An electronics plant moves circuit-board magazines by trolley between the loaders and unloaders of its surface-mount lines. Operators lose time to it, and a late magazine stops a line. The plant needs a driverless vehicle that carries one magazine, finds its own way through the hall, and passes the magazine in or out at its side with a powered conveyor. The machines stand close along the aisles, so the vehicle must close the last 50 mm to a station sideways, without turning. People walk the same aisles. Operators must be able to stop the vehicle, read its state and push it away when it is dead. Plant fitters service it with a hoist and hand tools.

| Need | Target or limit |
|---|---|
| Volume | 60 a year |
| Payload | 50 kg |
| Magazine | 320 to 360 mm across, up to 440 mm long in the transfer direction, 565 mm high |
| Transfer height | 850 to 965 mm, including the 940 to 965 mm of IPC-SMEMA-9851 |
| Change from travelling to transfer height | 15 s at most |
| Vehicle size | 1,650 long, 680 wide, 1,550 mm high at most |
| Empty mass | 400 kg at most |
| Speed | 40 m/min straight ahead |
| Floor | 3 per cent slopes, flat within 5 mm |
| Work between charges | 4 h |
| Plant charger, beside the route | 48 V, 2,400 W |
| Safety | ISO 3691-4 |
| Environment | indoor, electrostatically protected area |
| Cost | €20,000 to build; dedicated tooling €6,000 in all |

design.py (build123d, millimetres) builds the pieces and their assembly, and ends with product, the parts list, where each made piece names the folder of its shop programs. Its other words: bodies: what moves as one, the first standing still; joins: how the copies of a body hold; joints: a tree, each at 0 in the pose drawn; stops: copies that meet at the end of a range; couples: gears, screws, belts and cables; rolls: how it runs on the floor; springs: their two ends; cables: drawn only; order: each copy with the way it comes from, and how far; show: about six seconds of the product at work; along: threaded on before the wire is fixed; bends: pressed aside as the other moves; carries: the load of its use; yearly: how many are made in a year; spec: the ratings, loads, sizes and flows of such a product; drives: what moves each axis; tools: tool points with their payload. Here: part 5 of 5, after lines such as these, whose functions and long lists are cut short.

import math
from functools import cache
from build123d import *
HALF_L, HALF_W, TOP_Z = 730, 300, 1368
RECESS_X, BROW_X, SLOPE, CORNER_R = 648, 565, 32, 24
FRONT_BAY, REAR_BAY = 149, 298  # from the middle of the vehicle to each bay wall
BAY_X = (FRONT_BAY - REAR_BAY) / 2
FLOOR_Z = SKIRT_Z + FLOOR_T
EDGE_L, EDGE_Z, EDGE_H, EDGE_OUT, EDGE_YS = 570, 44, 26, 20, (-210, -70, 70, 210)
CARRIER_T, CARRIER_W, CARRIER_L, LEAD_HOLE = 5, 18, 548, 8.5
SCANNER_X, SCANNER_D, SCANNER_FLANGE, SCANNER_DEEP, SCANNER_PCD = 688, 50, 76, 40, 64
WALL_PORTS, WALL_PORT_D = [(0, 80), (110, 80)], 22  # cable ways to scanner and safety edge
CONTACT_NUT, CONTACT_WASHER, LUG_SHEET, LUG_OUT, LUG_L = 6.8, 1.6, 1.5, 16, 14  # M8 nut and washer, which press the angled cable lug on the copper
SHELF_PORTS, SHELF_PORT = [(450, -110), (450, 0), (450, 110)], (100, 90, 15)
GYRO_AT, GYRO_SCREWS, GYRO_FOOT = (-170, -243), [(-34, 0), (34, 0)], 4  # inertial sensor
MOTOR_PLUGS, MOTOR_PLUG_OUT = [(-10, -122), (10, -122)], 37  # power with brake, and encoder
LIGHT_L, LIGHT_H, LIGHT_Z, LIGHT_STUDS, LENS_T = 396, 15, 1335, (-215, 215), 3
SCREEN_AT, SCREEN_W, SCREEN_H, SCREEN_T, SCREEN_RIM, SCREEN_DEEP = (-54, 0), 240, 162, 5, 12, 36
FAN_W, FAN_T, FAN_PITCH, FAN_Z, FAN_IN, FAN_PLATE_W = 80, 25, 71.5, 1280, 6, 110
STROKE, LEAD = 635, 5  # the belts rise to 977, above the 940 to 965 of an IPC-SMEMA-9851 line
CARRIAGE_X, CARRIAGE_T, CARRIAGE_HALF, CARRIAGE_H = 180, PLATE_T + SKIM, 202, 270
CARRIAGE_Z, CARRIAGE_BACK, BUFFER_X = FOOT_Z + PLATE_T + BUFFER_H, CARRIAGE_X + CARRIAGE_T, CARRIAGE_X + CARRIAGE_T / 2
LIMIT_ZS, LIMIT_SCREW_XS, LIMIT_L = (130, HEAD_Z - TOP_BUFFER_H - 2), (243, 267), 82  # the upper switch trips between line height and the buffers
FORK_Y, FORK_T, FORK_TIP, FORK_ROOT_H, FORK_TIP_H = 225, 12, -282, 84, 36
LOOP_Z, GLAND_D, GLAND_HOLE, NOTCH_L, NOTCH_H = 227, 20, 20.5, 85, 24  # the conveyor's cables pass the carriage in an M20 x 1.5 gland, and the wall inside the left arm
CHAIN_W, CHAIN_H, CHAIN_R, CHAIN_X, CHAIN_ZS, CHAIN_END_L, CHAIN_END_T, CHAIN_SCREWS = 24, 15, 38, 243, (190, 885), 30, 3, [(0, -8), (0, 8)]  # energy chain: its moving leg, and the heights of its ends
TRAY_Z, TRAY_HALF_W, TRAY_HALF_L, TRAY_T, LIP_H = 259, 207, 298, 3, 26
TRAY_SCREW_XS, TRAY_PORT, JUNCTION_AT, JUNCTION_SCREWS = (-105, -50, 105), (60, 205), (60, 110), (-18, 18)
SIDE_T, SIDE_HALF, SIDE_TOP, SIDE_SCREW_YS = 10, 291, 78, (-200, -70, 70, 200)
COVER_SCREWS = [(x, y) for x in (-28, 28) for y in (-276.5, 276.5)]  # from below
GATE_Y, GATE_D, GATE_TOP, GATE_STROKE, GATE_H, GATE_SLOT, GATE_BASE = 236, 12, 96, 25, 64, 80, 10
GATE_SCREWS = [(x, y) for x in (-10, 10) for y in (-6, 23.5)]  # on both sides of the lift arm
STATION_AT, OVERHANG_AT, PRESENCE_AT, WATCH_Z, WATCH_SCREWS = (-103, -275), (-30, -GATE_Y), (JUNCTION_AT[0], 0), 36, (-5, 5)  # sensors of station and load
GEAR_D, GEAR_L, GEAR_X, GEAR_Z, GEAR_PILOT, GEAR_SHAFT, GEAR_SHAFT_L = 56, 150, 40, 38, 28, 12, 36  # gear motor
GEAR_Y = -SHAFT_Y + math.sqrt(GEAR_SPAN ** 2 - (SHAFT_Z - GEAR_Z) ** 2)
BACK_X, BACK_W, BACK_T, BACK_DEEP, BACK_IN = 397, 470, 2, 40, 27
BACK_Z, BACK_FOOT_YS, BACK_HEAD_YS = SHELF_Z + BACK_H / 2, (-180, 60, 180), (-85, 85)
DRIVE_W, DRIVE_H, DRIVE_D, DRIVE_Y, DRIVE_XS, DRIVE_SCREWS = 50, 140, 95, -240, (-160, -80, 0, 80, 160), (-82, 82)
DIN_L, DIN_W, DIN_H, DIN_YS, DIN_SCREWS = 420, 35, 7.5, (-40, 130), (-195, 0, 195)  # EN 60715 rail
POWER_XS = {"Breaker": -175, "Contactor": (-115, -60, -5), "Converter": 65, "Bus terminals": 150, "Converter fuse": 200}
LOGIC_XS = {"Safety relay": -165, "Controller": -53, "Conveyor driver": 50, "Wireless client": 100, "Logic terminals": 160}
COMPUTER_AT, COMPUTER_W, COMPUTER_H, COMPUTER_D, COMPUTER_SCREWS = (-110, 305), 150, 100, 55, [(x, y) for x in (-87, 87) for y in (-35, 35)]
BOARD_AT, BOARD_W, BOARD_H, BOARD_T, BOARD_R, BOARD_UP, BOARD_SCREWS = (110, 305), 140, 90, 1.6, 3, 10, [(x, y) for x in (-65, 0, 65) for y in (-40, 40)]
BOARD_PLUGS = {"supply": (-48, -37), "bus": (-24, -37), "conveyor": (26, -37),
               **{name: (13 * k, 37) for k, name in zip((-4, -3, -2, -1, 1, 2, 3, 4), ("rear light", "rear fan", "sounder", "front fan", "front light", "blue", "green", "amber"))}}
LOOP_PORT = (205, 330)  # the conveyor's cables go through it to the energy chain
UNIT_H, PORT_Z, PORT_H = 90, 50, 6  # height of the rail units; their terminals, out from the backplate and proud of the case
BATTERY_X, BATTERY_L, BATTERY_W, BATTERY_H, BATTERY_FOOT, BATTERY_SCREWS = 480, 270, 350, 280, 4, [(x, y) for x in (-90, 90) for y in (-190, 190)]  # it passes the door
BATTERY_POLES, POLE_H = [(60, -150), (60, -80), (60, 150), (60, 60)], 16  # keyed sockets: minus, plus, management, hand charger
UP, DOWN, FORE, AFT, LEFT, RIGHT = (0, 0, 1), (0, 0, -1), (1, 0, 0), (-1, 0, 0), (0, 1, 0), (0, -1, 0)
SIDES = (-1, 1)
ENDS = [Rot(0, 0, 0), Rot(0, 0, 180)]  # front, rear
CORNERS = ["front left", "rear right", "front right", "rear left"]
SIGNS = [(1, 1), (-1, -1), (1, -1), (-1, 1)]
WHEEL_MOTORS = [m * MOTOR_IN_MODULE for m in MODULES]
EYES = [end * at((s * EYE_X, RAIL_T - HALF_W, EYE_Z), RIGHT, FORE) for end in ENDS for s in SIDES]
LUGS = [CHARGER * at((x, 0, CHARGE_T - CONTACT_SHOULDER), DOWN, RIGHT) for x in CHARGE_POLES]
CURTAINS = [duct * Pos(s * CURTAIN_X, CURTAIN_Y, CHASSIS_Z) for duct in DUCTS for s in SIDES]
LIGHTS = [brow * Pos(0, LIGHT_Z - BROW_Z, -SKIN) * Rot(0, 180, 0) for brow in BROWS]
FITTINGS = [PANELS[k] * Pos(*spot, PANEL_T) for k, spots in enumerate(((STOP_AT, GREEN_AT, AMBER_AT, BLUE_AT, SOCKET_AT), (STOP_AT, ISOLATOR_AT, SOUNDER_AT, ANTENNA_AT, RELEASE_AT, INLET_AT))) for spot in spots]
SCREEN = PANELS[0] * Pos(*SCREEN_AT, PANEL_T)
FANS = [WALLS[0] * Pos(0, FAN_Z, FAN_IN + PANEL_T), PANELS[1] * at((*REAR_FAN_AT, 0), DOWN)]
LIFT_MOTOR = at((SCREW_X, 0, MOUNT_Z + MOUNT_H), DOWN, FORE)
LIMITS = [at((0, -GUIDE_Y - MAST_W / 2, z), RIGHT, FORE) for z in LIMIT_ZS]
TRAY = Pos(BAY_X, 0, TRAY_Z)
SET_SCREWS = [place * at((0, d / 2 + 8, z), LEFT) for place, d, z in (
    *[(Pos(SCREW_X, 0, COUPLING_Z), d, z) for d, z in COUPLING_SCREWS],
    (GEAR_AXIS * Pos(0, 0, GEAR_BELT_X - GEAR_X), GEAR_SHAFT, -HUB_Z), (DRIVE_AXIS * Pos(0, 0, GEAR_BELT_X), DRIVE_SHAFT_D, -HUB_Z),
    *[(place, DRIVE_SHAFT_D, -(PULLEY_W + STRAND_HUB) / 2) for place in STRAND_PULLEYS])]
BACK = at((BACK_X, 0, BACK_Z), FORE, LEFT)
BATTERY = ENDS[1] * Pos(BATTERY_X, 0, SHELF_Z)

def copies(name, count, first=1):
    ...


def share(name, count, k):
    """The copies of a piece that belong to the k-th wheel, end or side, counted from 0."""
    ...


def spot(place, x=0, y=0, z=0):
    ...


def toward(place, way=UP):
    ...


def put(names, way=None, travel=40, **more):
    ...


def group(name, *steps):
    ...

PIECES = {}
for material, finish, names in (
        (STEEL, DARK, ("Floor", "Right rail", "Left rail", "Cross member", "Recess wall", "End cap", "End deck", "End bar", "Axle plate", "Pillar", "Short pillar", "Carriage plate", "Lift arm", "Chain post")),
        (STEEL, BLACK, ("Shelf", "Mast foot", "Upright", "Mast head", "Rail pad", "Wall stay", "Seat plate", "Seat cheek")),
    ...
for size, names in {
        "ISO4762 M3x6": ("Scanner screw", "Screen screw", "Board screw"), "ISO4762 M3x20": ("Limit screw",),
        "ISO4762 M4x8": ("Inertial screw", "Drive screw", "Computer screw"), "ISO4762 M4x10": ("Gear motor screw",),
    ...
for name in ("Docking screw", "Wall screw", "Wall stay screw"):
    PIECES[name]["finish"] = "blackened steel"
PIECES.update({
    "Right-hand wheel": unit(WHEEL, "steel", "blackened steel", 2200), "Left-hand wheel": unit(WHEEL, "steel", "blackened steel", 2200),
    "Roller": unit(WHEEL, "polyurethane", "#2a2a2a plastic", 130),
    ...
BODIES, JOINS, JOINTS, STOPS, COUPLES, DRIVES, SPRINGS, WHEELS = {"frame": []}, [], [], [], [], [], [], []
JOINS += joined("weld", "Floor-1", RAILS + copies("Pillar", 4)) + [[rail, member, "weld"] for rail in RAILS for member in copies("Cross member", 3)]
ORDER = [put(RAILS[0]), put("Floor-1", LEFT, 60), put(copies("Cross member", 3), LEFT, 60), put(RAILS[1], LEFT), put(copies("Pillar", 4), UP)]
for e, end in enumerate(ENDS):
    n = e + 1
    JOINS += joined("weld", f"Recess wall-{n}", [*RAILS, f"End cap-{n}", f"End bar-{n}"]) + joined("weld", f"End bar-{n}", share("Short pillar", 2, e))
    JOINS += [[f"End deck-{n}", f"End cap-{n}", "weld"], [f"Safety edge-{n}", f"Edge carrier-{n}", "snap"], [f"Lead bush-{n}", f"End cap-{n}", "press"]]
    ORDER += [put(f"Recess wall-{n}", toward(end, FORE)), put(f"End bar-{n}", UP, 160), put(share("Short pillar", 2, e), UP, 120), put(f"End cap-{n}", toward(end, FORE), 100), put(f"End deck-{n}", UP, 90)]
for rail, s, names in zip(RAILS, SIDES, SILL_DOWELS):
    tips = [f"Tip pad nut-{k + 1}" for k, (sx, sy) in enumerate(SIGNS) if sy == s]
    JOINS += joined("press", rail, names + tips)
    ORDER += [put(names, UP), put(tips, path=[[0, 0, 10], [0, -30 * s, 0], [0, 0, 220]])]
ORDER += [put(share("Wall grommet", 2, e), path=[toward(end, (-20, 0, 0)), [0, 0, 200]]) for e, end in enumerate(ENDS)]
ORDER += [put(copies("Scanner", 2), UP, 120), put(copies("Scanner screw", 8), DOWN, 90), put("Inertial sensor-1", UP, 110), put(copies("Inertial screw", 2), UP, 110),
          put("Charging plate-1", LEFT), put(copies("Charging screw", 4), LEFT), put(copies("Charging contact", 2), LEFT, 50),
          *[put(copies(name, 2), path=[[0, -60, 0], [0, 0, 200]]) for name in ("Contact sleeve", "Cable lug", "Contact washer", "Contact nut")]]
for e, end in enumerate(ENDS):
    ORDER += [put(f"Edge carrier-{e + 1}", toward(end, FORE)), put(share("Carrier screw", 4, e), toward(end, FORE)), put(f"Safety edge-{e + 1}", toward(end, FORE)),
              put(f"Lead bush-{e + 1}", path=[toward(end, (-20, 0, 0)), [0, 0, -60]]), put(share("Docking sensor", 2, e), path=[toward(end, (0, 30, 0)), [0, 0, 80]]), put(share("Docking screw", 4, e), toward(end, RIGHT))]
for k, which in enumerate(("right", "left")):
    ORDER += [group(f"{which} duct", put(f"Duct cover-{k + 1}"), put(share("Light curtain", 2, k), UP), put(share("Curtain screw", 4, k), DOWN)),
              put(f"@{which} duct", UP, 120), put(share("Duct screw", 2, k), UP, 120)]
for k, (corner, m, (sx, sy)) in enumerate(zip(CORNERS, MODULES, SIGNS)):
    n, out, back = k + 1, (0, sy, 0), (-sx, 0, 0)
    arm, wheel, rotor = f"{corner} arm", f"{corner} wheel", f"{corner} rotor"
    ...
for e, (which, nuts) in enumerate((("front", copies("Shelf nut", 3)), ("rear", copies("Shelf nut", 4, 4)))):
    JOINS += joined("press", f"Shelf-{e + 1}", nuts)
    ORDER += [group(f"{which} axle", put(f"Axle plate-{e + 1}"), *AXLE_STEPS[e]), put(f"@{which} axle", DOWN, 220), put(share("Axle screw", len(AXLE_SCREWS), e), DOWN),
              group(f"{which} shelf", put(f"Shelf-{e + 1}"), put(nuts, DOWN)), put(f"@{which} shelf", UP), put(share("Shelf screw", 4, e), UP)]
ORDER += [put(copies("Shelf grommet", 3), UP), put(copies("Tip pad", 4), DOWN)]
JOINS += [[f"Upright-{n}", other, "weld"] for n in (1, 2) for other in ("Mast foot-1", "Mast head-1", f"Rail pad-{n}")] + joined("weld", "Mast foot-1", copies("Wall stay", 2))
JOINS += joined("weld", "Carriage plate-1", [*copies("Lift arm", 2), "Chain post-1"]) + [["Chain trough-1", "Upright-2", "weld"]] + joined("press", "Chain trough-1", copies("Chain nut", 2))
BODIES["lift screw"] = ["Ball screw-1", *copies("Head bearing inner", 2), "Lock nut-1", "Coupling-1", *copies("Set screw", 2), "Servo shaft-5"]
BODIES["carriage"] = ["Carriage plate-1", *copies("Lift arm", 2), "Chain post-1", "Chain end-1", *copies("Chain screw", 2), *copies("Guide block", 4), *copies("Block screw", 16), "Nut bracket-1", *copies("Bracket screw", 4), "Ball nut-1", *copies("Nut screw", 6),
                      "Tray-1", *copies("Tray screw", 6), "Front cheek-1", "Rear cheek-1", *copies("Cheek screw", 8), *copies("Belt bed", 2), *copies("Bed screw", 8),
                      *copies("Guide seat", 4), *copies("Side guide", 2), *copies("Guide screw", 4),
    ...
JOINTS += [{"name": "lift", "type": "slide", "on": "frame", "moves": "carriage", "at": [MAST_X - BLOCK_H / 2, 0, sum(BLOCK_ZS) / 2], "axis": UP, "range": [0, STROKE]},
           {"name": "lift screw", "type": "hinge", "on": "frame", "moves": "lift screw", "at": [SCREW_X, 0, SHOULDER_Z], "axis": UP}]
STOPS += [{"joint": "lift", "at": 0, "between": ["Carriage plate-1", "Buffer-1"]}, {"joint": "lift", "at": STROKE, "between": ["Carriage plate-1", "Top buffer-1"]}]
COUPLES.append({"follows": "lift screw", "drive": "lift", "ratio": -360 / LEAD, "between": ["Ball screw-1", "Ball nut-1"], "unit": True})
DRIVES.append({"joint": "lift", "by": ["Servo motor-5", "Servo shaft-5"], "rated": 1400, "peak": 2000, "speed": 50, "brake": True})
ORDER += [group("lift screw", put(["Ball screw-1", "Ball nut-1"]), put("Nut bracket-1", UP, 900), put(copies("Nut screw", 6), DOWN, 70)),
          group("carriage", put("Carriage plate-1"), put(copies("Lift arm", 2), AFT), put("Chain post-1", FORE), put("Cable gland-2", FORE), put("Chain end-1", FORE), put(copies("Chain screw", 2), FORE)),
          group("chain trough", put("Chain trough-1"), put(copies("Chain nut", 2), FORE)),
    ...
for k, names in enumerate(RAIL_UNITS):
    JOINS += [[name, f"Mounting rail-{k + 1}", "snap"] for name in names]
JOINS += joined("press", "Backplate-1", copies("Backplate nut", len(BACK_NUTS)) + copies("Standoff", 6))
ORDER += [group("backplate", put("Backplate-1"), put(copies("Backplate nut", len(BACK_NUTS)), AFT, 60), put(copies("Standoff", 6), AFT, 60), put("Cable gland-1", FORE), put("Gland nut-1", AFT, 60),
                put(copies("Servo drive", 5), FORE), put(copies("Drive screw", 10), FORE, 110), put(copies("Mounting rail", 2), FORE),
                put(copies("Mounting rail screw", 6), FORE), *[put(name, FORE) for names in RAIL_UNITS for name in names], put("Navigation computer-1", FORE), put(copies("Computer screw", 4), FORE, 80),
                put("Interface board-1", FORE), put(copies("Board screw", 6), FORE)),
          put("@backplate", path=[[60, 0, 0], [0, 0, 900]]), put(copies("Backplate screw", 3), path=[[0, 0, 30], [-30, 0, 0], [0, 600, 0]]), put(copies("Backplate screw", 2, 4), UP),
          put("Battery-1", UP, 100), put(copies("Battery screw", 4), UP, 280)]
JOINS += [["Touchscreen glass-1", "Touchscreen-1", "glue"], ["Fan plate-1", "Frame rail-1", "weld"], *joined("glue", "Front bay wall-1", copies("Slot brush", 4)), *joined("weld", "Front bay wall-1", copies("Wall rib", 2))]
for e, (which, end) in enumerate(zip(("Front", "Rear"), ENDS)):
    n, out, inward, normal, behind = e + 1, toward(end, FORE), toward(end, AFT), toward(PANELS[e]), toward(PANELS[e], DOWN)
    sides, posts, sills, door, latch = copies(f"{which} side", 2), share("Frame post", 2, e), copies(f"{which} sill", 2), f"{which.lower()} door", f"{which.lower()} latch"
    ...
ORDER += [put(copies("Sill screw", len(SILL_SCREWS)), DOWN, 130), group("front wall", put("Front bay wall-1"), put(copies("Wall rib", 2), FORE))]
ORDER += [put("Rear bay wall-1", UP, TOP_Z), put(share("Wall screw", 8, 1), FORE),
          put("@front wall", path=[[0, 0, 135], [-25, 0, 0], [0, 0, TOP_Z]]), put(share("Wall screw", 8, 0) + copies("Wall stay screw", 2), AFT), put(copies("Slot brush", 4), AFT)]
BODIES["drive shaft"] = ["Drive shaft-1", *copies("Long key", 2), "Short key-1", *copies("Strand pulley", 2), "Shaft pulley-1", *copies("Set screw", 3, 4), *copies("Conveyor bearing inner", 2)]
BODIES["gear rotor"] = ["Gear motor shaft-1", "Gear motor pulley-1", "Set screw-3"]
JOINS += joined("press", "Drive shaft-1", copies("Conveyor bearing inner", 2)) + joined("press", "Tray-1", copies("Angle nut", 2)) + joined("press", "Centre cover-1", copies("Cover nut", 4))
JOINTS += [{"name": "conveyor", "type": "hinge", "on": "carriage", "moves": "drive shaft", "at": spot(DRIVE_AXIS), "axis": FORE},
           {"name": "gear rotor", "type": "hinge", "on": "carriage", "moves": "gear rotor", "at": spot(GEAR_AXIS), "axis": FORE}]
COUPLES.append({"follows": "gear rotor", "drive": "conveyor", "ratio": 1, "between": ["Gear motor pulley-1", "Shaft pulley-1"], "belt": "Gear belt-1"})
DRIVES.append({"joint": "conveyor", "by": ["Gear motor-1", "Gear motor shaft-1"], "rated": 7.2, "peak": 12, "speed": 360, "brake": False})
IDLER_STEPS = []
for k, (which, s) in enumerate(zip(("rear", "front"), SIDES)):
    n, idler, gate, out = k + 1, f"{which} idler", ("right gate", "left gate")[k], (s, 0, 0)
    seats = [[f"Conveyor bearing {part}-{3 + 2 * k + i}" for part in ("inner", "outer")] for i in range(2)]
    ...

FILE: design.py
ORDER += [group("idler shaft", put("Idler shaft-1"), *IDLER_STEPS),
          group("drive shaft", put("Drive shaft-1"), put("Short key-1", UP), put("Shaft pulley-1", FORE, 170), put(copies("Long key", 2), UP), put("Strand pulley-1", AFT, 90), put("Strand pulley-2", FORE, 90),
                *[put(f"Set screw-{k + 1}", toward(SET_SCREWS[k])) for k in (3, 4, 5)],
                *[put([f"Conveyor bearing inner-{k + 1}", f"Conveyor bearing outer-{k + 1}"], (s, 0, 0)) for k, s in enumerate(SIDES)]),
          group("gear motor", put("Motor angle-1"), put(["Gear motor-1", "Gear motor shaft-1"], AFT, 80), put(copies("Gear motor screw", 4), FORE, 50),
                put("Gear motor pulley-1", FORE), put("Set screw-3", toward(SET_SCREWS[2]), 60)),
          group("centre cover", put("Centre cover-1"), put(copies("Cover nut", 4), path=[[0, 0, 10], [150, 0, 0], [40, 0, 0]])),
          group("conveyor", put("Tray-1"), put(copies("Angle nut", 2), DOWN), put("Tray grommet-1", UP), put("@gear motor", UP, 80), put(copies("Angle screw", 2), UP, 80), put(["Gate actuator-1", "Gate pin-1"], UP), put(["Gate actuator-2", "Gate pin-2"], UP),
                put(copies("Gate screw", 8), DOWN), put("Junction box-1", UP), put(copies("Junction screw", 2), DOWN),
                put([*copies("Station sensor", 2), *copies("Overhang sensor", 2), "Presence sensor-1"], UP, 90), put(copies("Sensor screw", 10), DOWN),
                put("@rear strand", UP), put(share("Cheek screw", 4, 0), DOWN), put("@drive shaft", path=[[10, 0, 0], [0, 0, 120]]), put("@idler shaft", path=[[15, 0, 0], [0, 0, 120]]),
                put("@front strand", FORE, 90), put(share("Cheek screw", 4, 1), DOWN),
                put([*copies("Conveyor belt", 2), "Gear belt-1"], in_place="wound"),  # they are endless, and are slipped over the shafts before the cheeks go on
                put(copies("Side guide", 2), UP), put(copies("Guide screw", 4), UP),
                put(copies("Take-up screw", 2), LEFT, 70)),
          put("@conveyor", UP, TOP_Z), put(copies("Tray screw", 6), UP, 120), put("@centre cover", UP, 130),
          *[put(f"Cover screw-{k + 1}", path=[[0, 0, -30], [0, math.copysign(80, y), 0]]) for k, (x, y) in enumerate(COVER_SCREWS)]]

# Harness: bundles between the backplate's rows, down a trunk at each side, through the shelf and along the side rails under the duct covers
BEND, BUNDLE, STUB = 3.6, 10, 34  # bend radius in diameters, pitch in a bundle, straight run from a terminal
TRUNK_X, TRUNK_Y, OVER_SHELF, UNDER_SHELF, DROP_X, LANE_Y, LANE_Z, RISER_X = 420, 242, 262, 175, 318, 220, 72, -309
UNITS = {**{f"Drive {k + 1}": (x, DRIVE_Y, DRIVE_H) for k, x in enumerate(DRIVE_XS)}, **{name: (x, DIN_YS[1], UNIT_H) for name, x in LOGIC_XS.items()},
         **{name: (x, DIN_YS[0], UNIT_H) for name, x in POWER_XS.items() if name != "Contactor"},
         **{f"Contactor {k + 1}": (x, DIN_YS[0], UNIT_H) for k, x in enumerate(POWER_XS["Contactor"])}, "Computer": (*COMPUTER_AT, COMPUTER_H)}
TOP, FOOT, CABLES, TAKEN = 1, -1, [], {}


def cable(d, corners, colour="black", last=(), body="frame"):
    """Rounds the corners of a run on the frame, which ends with the last ones on another body. A corner's fourth number is a radius of its own."""
    points, radii = zip(*[(Vector(*p[:3]), (*p, BEND * d)[3]) for p in (*corners, *last)])
    ways = [(b - a).normalized() for a, b in zip(points, points[1:])]
    through = [(0, points[0], ways[0])]
    for k, (u, v) in enumerate(zip(ways, ways[1:]), 1):
        half = math.radians(u.get_angle(v)) / 2
        if half > 0.01:
            r = radii[k]
            through += [(k, points[k] - u * r * math.tan(half), u), (k, points[k] + (v - u).normalized() * r * (1 / math.cos(half) - 1), (u + v).normalized()),
                        (k, points[k] + v * r * math.tan(half), v)]
    through.append((len(ways), points[-1], ways[-1]))
    CABLES.append({"d": d, "finish": f"{colour} rubber",
                   "through": [["frame" if k < len(corners) else body, [round(c, 2) for c in p], [round(c, 3) for c in way]] for k, p, way in through]})


def free_place(bundle):
    """The next place in a bundle that lies five cables wide."""
    k = TAKEN[bundle] = TAKEN.get(bundle, -1) + 1
    return BUNDLE * (k % 5), BUNDLE * (k // 5)


def port(name, end, offset=0, stub=STUB):
    x, y, high = UNITS[name]
    return [spot(BACK, x + offset, y + end * (high / 2 + PORT_H + out), PORT_Z) for out in (0, stub)]


def plug(name):
    x, y = BOARD_PLUGS[name]
    return [spot(BACK * Pos(*BOARD_AT, 0), x, y + math.copysign(out, y), z) for out, z in ((0, BOARD_UP + BOARD_T), (0, PORT_Z), (54, PORT_Z))]


def lead(place, x=0, y=0, z=0, way=DOWN, length=50):
    """The last straight into a device."""
    return [spot(place, x + way[0] * out, y + way[1] * out, z + way[2] * out) for out in (length, 0)]


def trunk(side, start, z):
    dy, dx = free_place(("trunk", side))
    return start + [(TRUNK_X + dx, side * (TRUNK_Y + dy), level) for level in (start[-1][2], z)]


def link(d, start, end, colour="grey", side=0):
    cable(d, (trunk(side, start, end[-1][2]) if side else start) + end[::-1], colour)


def upward(d, side, start, end):
    cable(d, trunk(side, start, end[0][2]) + end, "grey")


def under_shelf(side, start, y, z=UNDER_SHELF + BUNDLE):
    run = trunk(side, start, OVER_SHELF) if side else start
    return run + [(run[-1][0], y, level) for level in ((OVER_SHELF, z) if side else (z,))]


def chassis(side, start, x, direct=False):
    """Down from the backplate and along a side rail as far as x."""
    dy, dz = free_place(("chassis", side))
    run = under_shelf(0 if direct else side, start, side * (SHELF_PORTS[2][1] + dy - 2 * BUNDLE), UNDER_SHELF + dz)
    return run + [(DROP_X, *run[-1][1:])] + [(along, side * (LANE_Y + dy), LANE_Z + dz) for along in (DROP_X, x)]


def rearward(d, side, start, end, colour="grey"):
    run = chassis(side, start, RISER_X)
    x, y, z = run.pop()
    cable(d, run + [(x - (z - LANE_Z) / 2, y, level) for level in (z, end[0][2])] + end, colour)


# Rails and what they feed:
#   48 V, 60 A    battery (own fuse and protection) > isolator > breaker > contactors 1 and 2 in series > bus terminals, a fuse each > five servo drives, 35 A peak each for 2 s
#   48 V, 50 A    charging contacts > contactor 3, which the controller closes once the charger answers > breaker > battery
#   48 V, 20 A    charging socket on the rear plate > the battery's own charger input, which wakes a pack that has cut itself off
#   24 V, 15 A    breaker > 10 A fuse > converter > fused logic terminals > safety relay, controller, wireless client, computer, touchscreen, interface board
#   24 V, 2.5 A   logic terminals > logic and brake inputs of the five drives, which stay live when the contactors drop
#   24 V, 6 A     safety relay's contacts > conveyor driver
#   5 V, 0.5 A    regulator on the interface board > its processor and bus driver
# Drives 1 to 5 feed the rear right, front right, lift, front left and rear left motors: a 4 x 1 mm2 cable with a brake pair, and an encoder cable, to each.
# The conveyor driver feeds the gear motor and reads its Hall sensors and the gates' end switches through the energy chain and the junction box.
#   It runs only while the gate on the station's side is down and the far one is up; an incoming load slows to 3 m/min and stops against the far gate.
# The safety relay reads both stop buttons, safety edges, scanners and light curtains, the lower limit switch and the brake release.
#   A scanner or light curtain brings the drives down their ramp, and the brakes close at rest. After a stop button or edge the drives brake as hard as the floor grips, up to 4.8 m/s2;
#   0.6 s later the relay drops contactors 1 and 2 and the drives' torque-off inputs. The conveyor stops at once.
#   The scanners look along the route and not at the flanks: sideways, and whenever the lift is off its lower switch, the drives' safe limit is 0.05 m/s, for the last 50 mm to a dock.
#   The brake release's key takes the torque off and opens the four wheel brakes, not the lift's, so that the vehicle can be pushed; with a flat battery the hand charger feeds it.
# The controller reads the upper limit switch, docking sensors and battery; the computer the inertial sensor, touchscreen, service socket, wireless client and the scanners' contours, by which it finds its place on the hall's map.
# The interface board switches gates, light bars, button lamps, fans and sounder, and reads the three buttons and the conveyor's five sensors; the two station sensors share an input.
POLES = [lead(BATTERY, x, y, BATTERY_H + POLE_H, UP, 60) for x, y in BATTERY_POLES]
cable(8, POLES[1][::-1] + [(*POLES[1][0][:2], 1000)] + lead(FITTINGS[6], 5, 0, -50, length=70), "red")
cable(7, POLES[3][::-1] + [(*POLES[3][0][:2], 980)] + lead(FITTINGS[10], z=-34, length=70), "red")
for s, colour, lug in zip(SIDES, ("black", "red"), LUGS):
    for one, other, end, stub in (("Breaker", "Contactor 1", TOP, 28), ("Contactor 1", "Contactor 2", FOOT, 28), ("Contactor 2", "Bus terminals", TOP, 28), ("Breaker", "Contactor 3", TOP, 42)):
        link(6, port(one, end, s * (12 if stub < STUB else 19), stub + 3 * s), port(other, end, 12 * s, stub + 3 * s), colour)
    end = spot(lug, LUG_OUT, 0, LUG_SHEET + LUG_L)
    run = chassis(1, port("Contactor 3", FOOT, 12 * s), end[0] + 70)
    cable(7, run + [(end[0], run[-1][1], end[2]), end], colour)
rearward(8, 1, port("Breaker", FOOT, 12), lead(FITTINGS[6], -5, 0, -50, length=70), "red")
rearward(8, 1, port("Breaker", FOOT, -12), POLES[0], "black")
rearward(5, -1, port("Controller", FOOT, -50), POLES[2])
link(6, port("Breaker", TOP), port("Converter fuse", TOP), "black")
link(5, port("Converter fuse", FOOT, 0, 22), port("Converter", FOOT, 20, 22), "black")
link(6, port("Converter", FOOT), port("Logic terminals", FOOT), "blue", 1)
for k in range(5):
    link(6, port("Bus terminals", FOOT, (-30, -20, -10, 20, 10)[k]), port(f"Drive {k + 1}", TOP), "black")
for k in range(1, 5):
    link(4, port(f"Drive {k}", TOP, 14, 18), port(f"Drive {k + 1}", TOP, -14, 18))
    link(4, port(f"Drive {k}", TOP, 7, 25), port(f"Drive {k + 1}", TOP, -7, 25), "blue")
link(4, port("Logic terminals", FOOT, 12), port("Drive 5", TOP, 7, 42), "blue", 1)
for k, end in enumerate((port("Safety relay", TOP), port("Computer", FOOT, -40), port("Controller", TOP, -20), plug("supply"), port("Wireless client", TOP, 8))):
    link(4, port("Logic terminals", TOP, 22 - 7 * k, 42 - 4 * k), end, "blue")
link(4, port("Safety relay", TOP, 10, 20), port("Conveyor driver", TOP, 0, 20), "blue")
link(4, port("Safety relay", FOOT, -26), port("Drive 1", TOP, -13), side=-1)
link(4, port("Controller", FOOT, 56), port("Drive 5", TOP, 13), side=1)
for start, end in ((port("Safety relay", FOOT, 10), port("Contactor 1", TOP)), (port("Safety relay", FOOT, 18), port("Contactor 2", TOP)), (port("Controller", FOOT, 10), port("Contactor 3", TOP)),
                   (port("Safety relay", FOOT, 26, 20), port("Controller", FOOT, -42, 20)), (port("Controller", FOOT, 48, 20), port("Conveyor driver", FOOT, -10, 20)),
                   (port("Computer", FOOT, 20, 20), port("Controller", TOP, -30)), (port("Computer", FOOT, 40), port("Wireless client", TOP, -8)), (port("Controller", TOP, 50), plug("bus"))):
    link(4, start, end)

# Motors
for (x, z), d, s in zip(MOTOR_PLUGS, (8, 5), SIDES):
    for k, (corner, (sx, sy)) in enumerate(zip(CORNERS, SIGNS)):
        start, end = port(f"Drive {(4, 1, 2, 5)[k]}", FOOT, 8 * s, 20), lead(WHEEL_MOTORS[k], x, MOTOR_PLUG_OUT, z - 15, length=38 + 5 * s)
        run = under_shelf(0, start, start[0][1]) + [(*end[0][:2], UNDER_SHELF + BUNDLE)] if sx > 0 else chassis(sy, start, end[0][0], True)
        cable(d, run, last=end, body=f"{corner} arm")
    upward(d, -1, port("Drive 3", FOOT, 8 * s, 44 + 6 * s), lead(LIFT_MOTOR, x, MOTOR_PLUG_OUT, z + 15, UP, 50 - 6 * s))

# Sensors on the chassis and the mast
for e, end in enumerate(ENDS):
    (y, z), (edge_y, edge_z), x = *WALL_PORTS, SCANNER_X - SCANNER_D / 2 + 6
    for d, start, last in ((5, port("Safety relay", FOOT, 7 * e - 18), [(x, y - 3, z)]), (4, port("Computer", FOOT, 7 * e - 30), [(x, y + 3, z)]),
                           (4, port("Safety relay", FOOT, 7 * e - 4), [(RECESS_X + 24, edge_y, edge_z), (RECESS_X + 52, edge_y, EDGE_Z), (HALF_L + CARRIER_T, edge_y, EDGE_Z)])):
        way = [spot(end, *p) for p in ((605, last[0][1], UNDER_SHELF + BUNDLE), (605, *last[0][1:]), *last)]
        cable(d, (chassis(-1, start, RISER_X) + [(RISER_X, *way[0][1:])] if e else under_shelf(-1, start, last[0][1])) + way, "grey")
for k, eye in enumerate(EYES):
    side, end = SIDES[k // 2], spot(eye, z=-22)
    cable(4, chassis(side, port("Controller", FOOT, (-34, -26, 20, 28)[k]), end[0]) + [end])
cable(4, chassis(-1, port("Computer", FOOT, -50), GYRO_AT[0] + 110) + lead(Pos(*GYRO_AT, FLOOR_Z), 25, 0, 15, FORE))
for k, curtain in enumerate(CURTAINS):
    x, y, z = spot(curtain)
    run = chassis(SIDES[k // 2], port("Safety relay", TOP, (-38, -32, 32, 38)[k]), x + 50)
    cable(4, run + [(x, y, run[-1][2]), (x, y, z)], "grey")
for k, (limit, start) in enumerate(zip(LIMITS, (port("Safety relay", FOOT, -36), port("Controller", TOP, -40)))):
    end = lead(limit, CARRIAGE_BACK + 2 + LIMIT_L, 0, 7, FORE, 30)
    bend = (end[0][0], -TRUNK_Y - 10, end[0][2] + 150 * (1 - k))
    cable(4, trunk(-1, start, bend[2]) + [bend] + end, "grey")

# Console and rear plate
upward(5, 1, port("Safety relay", TOP, 20), lead(FITTINGS[0], z=-47))
rearward(5, -1, port("Safety relay", TOP, -20), lead(FITTINGS[5], z=-47))
for k, name in enumerate(("green", "amber", "blue"), 1):
    upward(4, 1, plug(name), lead(FITTINGS[k], z=-36))
upward(4, -1, port("Computer", TOP, -30), lead(FITTINGS[4], z=-30))
upward(5, -1, port("Computer", TOP, 10), lead(SCREEN, -60, -40, -SCREEN_DEEP))
upward(4, 1, port("Logic terminals", TOP, -22), lead(SCREEN, 60, -40, -SCREEN_DEEP))
upward(4, 1, plug("front light"), lead(LIGHTS[0], -150, -7, LENS_T + 14, UP))
upward(4, 1, plug("front fan"), lead(FANS[0], FAN_W / 2, 0, FAN_T / 2, FORE))
rearward(4, -1, plug("rear light"), lead(LIGHTS[1], -150, -7, LENS_T + 14, UP))
rearward(4, 1, plug("rear fan"), lead(FANS[1], 0, 0, FAN_T, UP))
rearward(4, -1, plug("sounder"), lead(FITTINGS[7], z=-40))
rearward(4, 1, port("Logic terminals", FOOT, 22), lead(FITTINGS[9], z=-44), "blue")
rearward(4, 1, port("Wireless client", FOOT), lead(FITTINGS[8], z=-20), "black")

# The energy chain hangs in its trough behind the carriage and takes up the lift's stroke. Its links are drawn as a round sleeve
FIXED_X, LOOP_FOOT = CHAIN_X + 2 * CHAIN_R, CHAIN_ZS[0] - CHAIN_END_L / 2 - CHAIN_R - 1
cable(CHAIN_W / 2, [(FIXED_X, FORK_Y, CHAIN_ZS[1] - CHAIN_END_L / 2)], body="carriage",
      last=[(x, FORK_Y, LOOP_FOOT, CHAIN_R - 0.5) for x in (FIXED_X, CHAIN_X)] + [(CHAIN_X, FORK_Y, CHAIN_ZS[0] - CHAIN_END_L / 2)])
# Its two cables go on through the carriage and the left arm to the junction box, which feeds the conveyor
for s, start in zip(SIDES, (plug("conveyor"), port("Conveyor driver", TOP, 12))):
    y, z, chain_y, arm_z, port_x, port_y = LOOP_PORT[0] + 3.5 * s, BACK_Z + LOOP_PORT[1], FORK_Y + 3.5 * s, LOOP_Z + 3.5 * s, BAY_X + TRAY_PORT[0], TRAY_PORT[1] + 3.5 * s
    cable(6, start + [(BACK_X + PORT_Z + 20, y, start[-1][2]), (BACK_X + PORT_Z + 20, y, z), (BACK_X - 30, y, z), (FIXED_X, chain_y, z)], body="carriage",
          last=[(x, chain_y, LOOP_FOOT, CHAIN_R - 0.5) for x in (FIXED_X, CHAIN_X)] + [(CHAIN_X, chain_y, arm_z, 19), (CARRIAGE_BACK + 28, FORK_Y, arm_z, 1), (FRONT_BAY - 15, FORK_Y, arm_z),
               (CARRIAGE_X - NOTCH_L, port_y, arm_z), (port_x, port_y, arm_z), (port_x, port_y, TRAY_Z + 30 + 3.5 * s), (port_x, JUNCTION_AT[1] + 30, TRAY_Z + 30 + 3.5 * s)])
(jx, jy), (wx, wy), (ox, oy) = JUNCTION_AT, STATION_AT, OVERHANG_AT
for d, run in ((6, [(jx - 10, jy - 30, 30), (jx - 10, 30, 30), (-60, -50, GEAR_Z), (-60, GEAR_Y + GEAR_D / 2, GEAR_Z)]),
               (4, [(jx + 15, jy - 30, 16), (jx + 15, 50, 16), (100, 0, 16), (100, -GATE_Y, 16), (16, -GATE_Y, 16)]),
               (4, [(jx - 27, jy + 20, 20), (0, jy + 20, 20), (0, GATE_Y - GATE_SCREWS[1][1] - 6, 20)]),
               (4, [(jx, jy - 30, 20), (jx, PRESENCE_AT[1] + 7, 20)]),
               (4, [(jx - 23, jy + 30, 20), (jx - 23, -oy - 7, 20)]),
               (4, [(jx - 27, jy - 14, 12), (-128, jy - 14, 12), (-128, oy + 31, 12), (ox, oy + 31, 12), (ox, oy + 7, 12)]),
               (4, [(jx + 27, jy + 10, 20), (-wx, jy + 10, 20), (-wx, -wy - 7, 20)]),
               (4, [(jx - 27, jy - 20, 20), (wx - 16, jy - 20, 20), (wx - 16, GEAR_Y - GEAR_D, 20), (wx, -GATE_Y, 20), (wx, wy + 7, 20)])):
    cable(d, [], last=[spot(TRAY, *p) for p in run], body="carriage")

product = {
    "name": "SMT conveyor transport AGV", "yearly": 60,
    "pieces": PIECES, "bodies": BODIES, "joins": JOINS, "joints": JOINTS, "stops": STOPS, "couples": COUPLES, "springs": SPRINGS, "drives": DRIVES, "cables": CABLES, "order": ORDER,
    "bends": [[f"Slot brush-{k + 1}", f"Lift arm-{k // 2 + 1}"] for k in range(4)],
    "rolls": {"along": FORE, "wheels": WHEELS},
    "tools": [{"on": "Tray-1", "at": spot(TRAY, z=SIDE_TOP + 5), "payload_kg": 50}],
    "carries": [{"on": copies("Belt bed", 2), "newtons": 490}],
    "show": [{"move": {"roll": 600}, "seconds": 1.5}, {"move": {"lift": STROKE}, "seconds": 1.5}, {"move": {"right gate": GATE_STROKE}, "seconds": 0.3},
             {"move": {"conveyor": 720}, "seconds": 1.2, "steady": True}, {"move": {"right gate": 0}, "seconds": 0.3}, {"move": {"lift": 0}, "seconds": 1.2}, {"move": {"roll": 0}, "seconds": 1}],
    "spec": {"size": [2 * (HALF_L + EDGE_OUT), None, TOP_Z], "grams": 342000, "volts": 48, "watts": 2400},
}
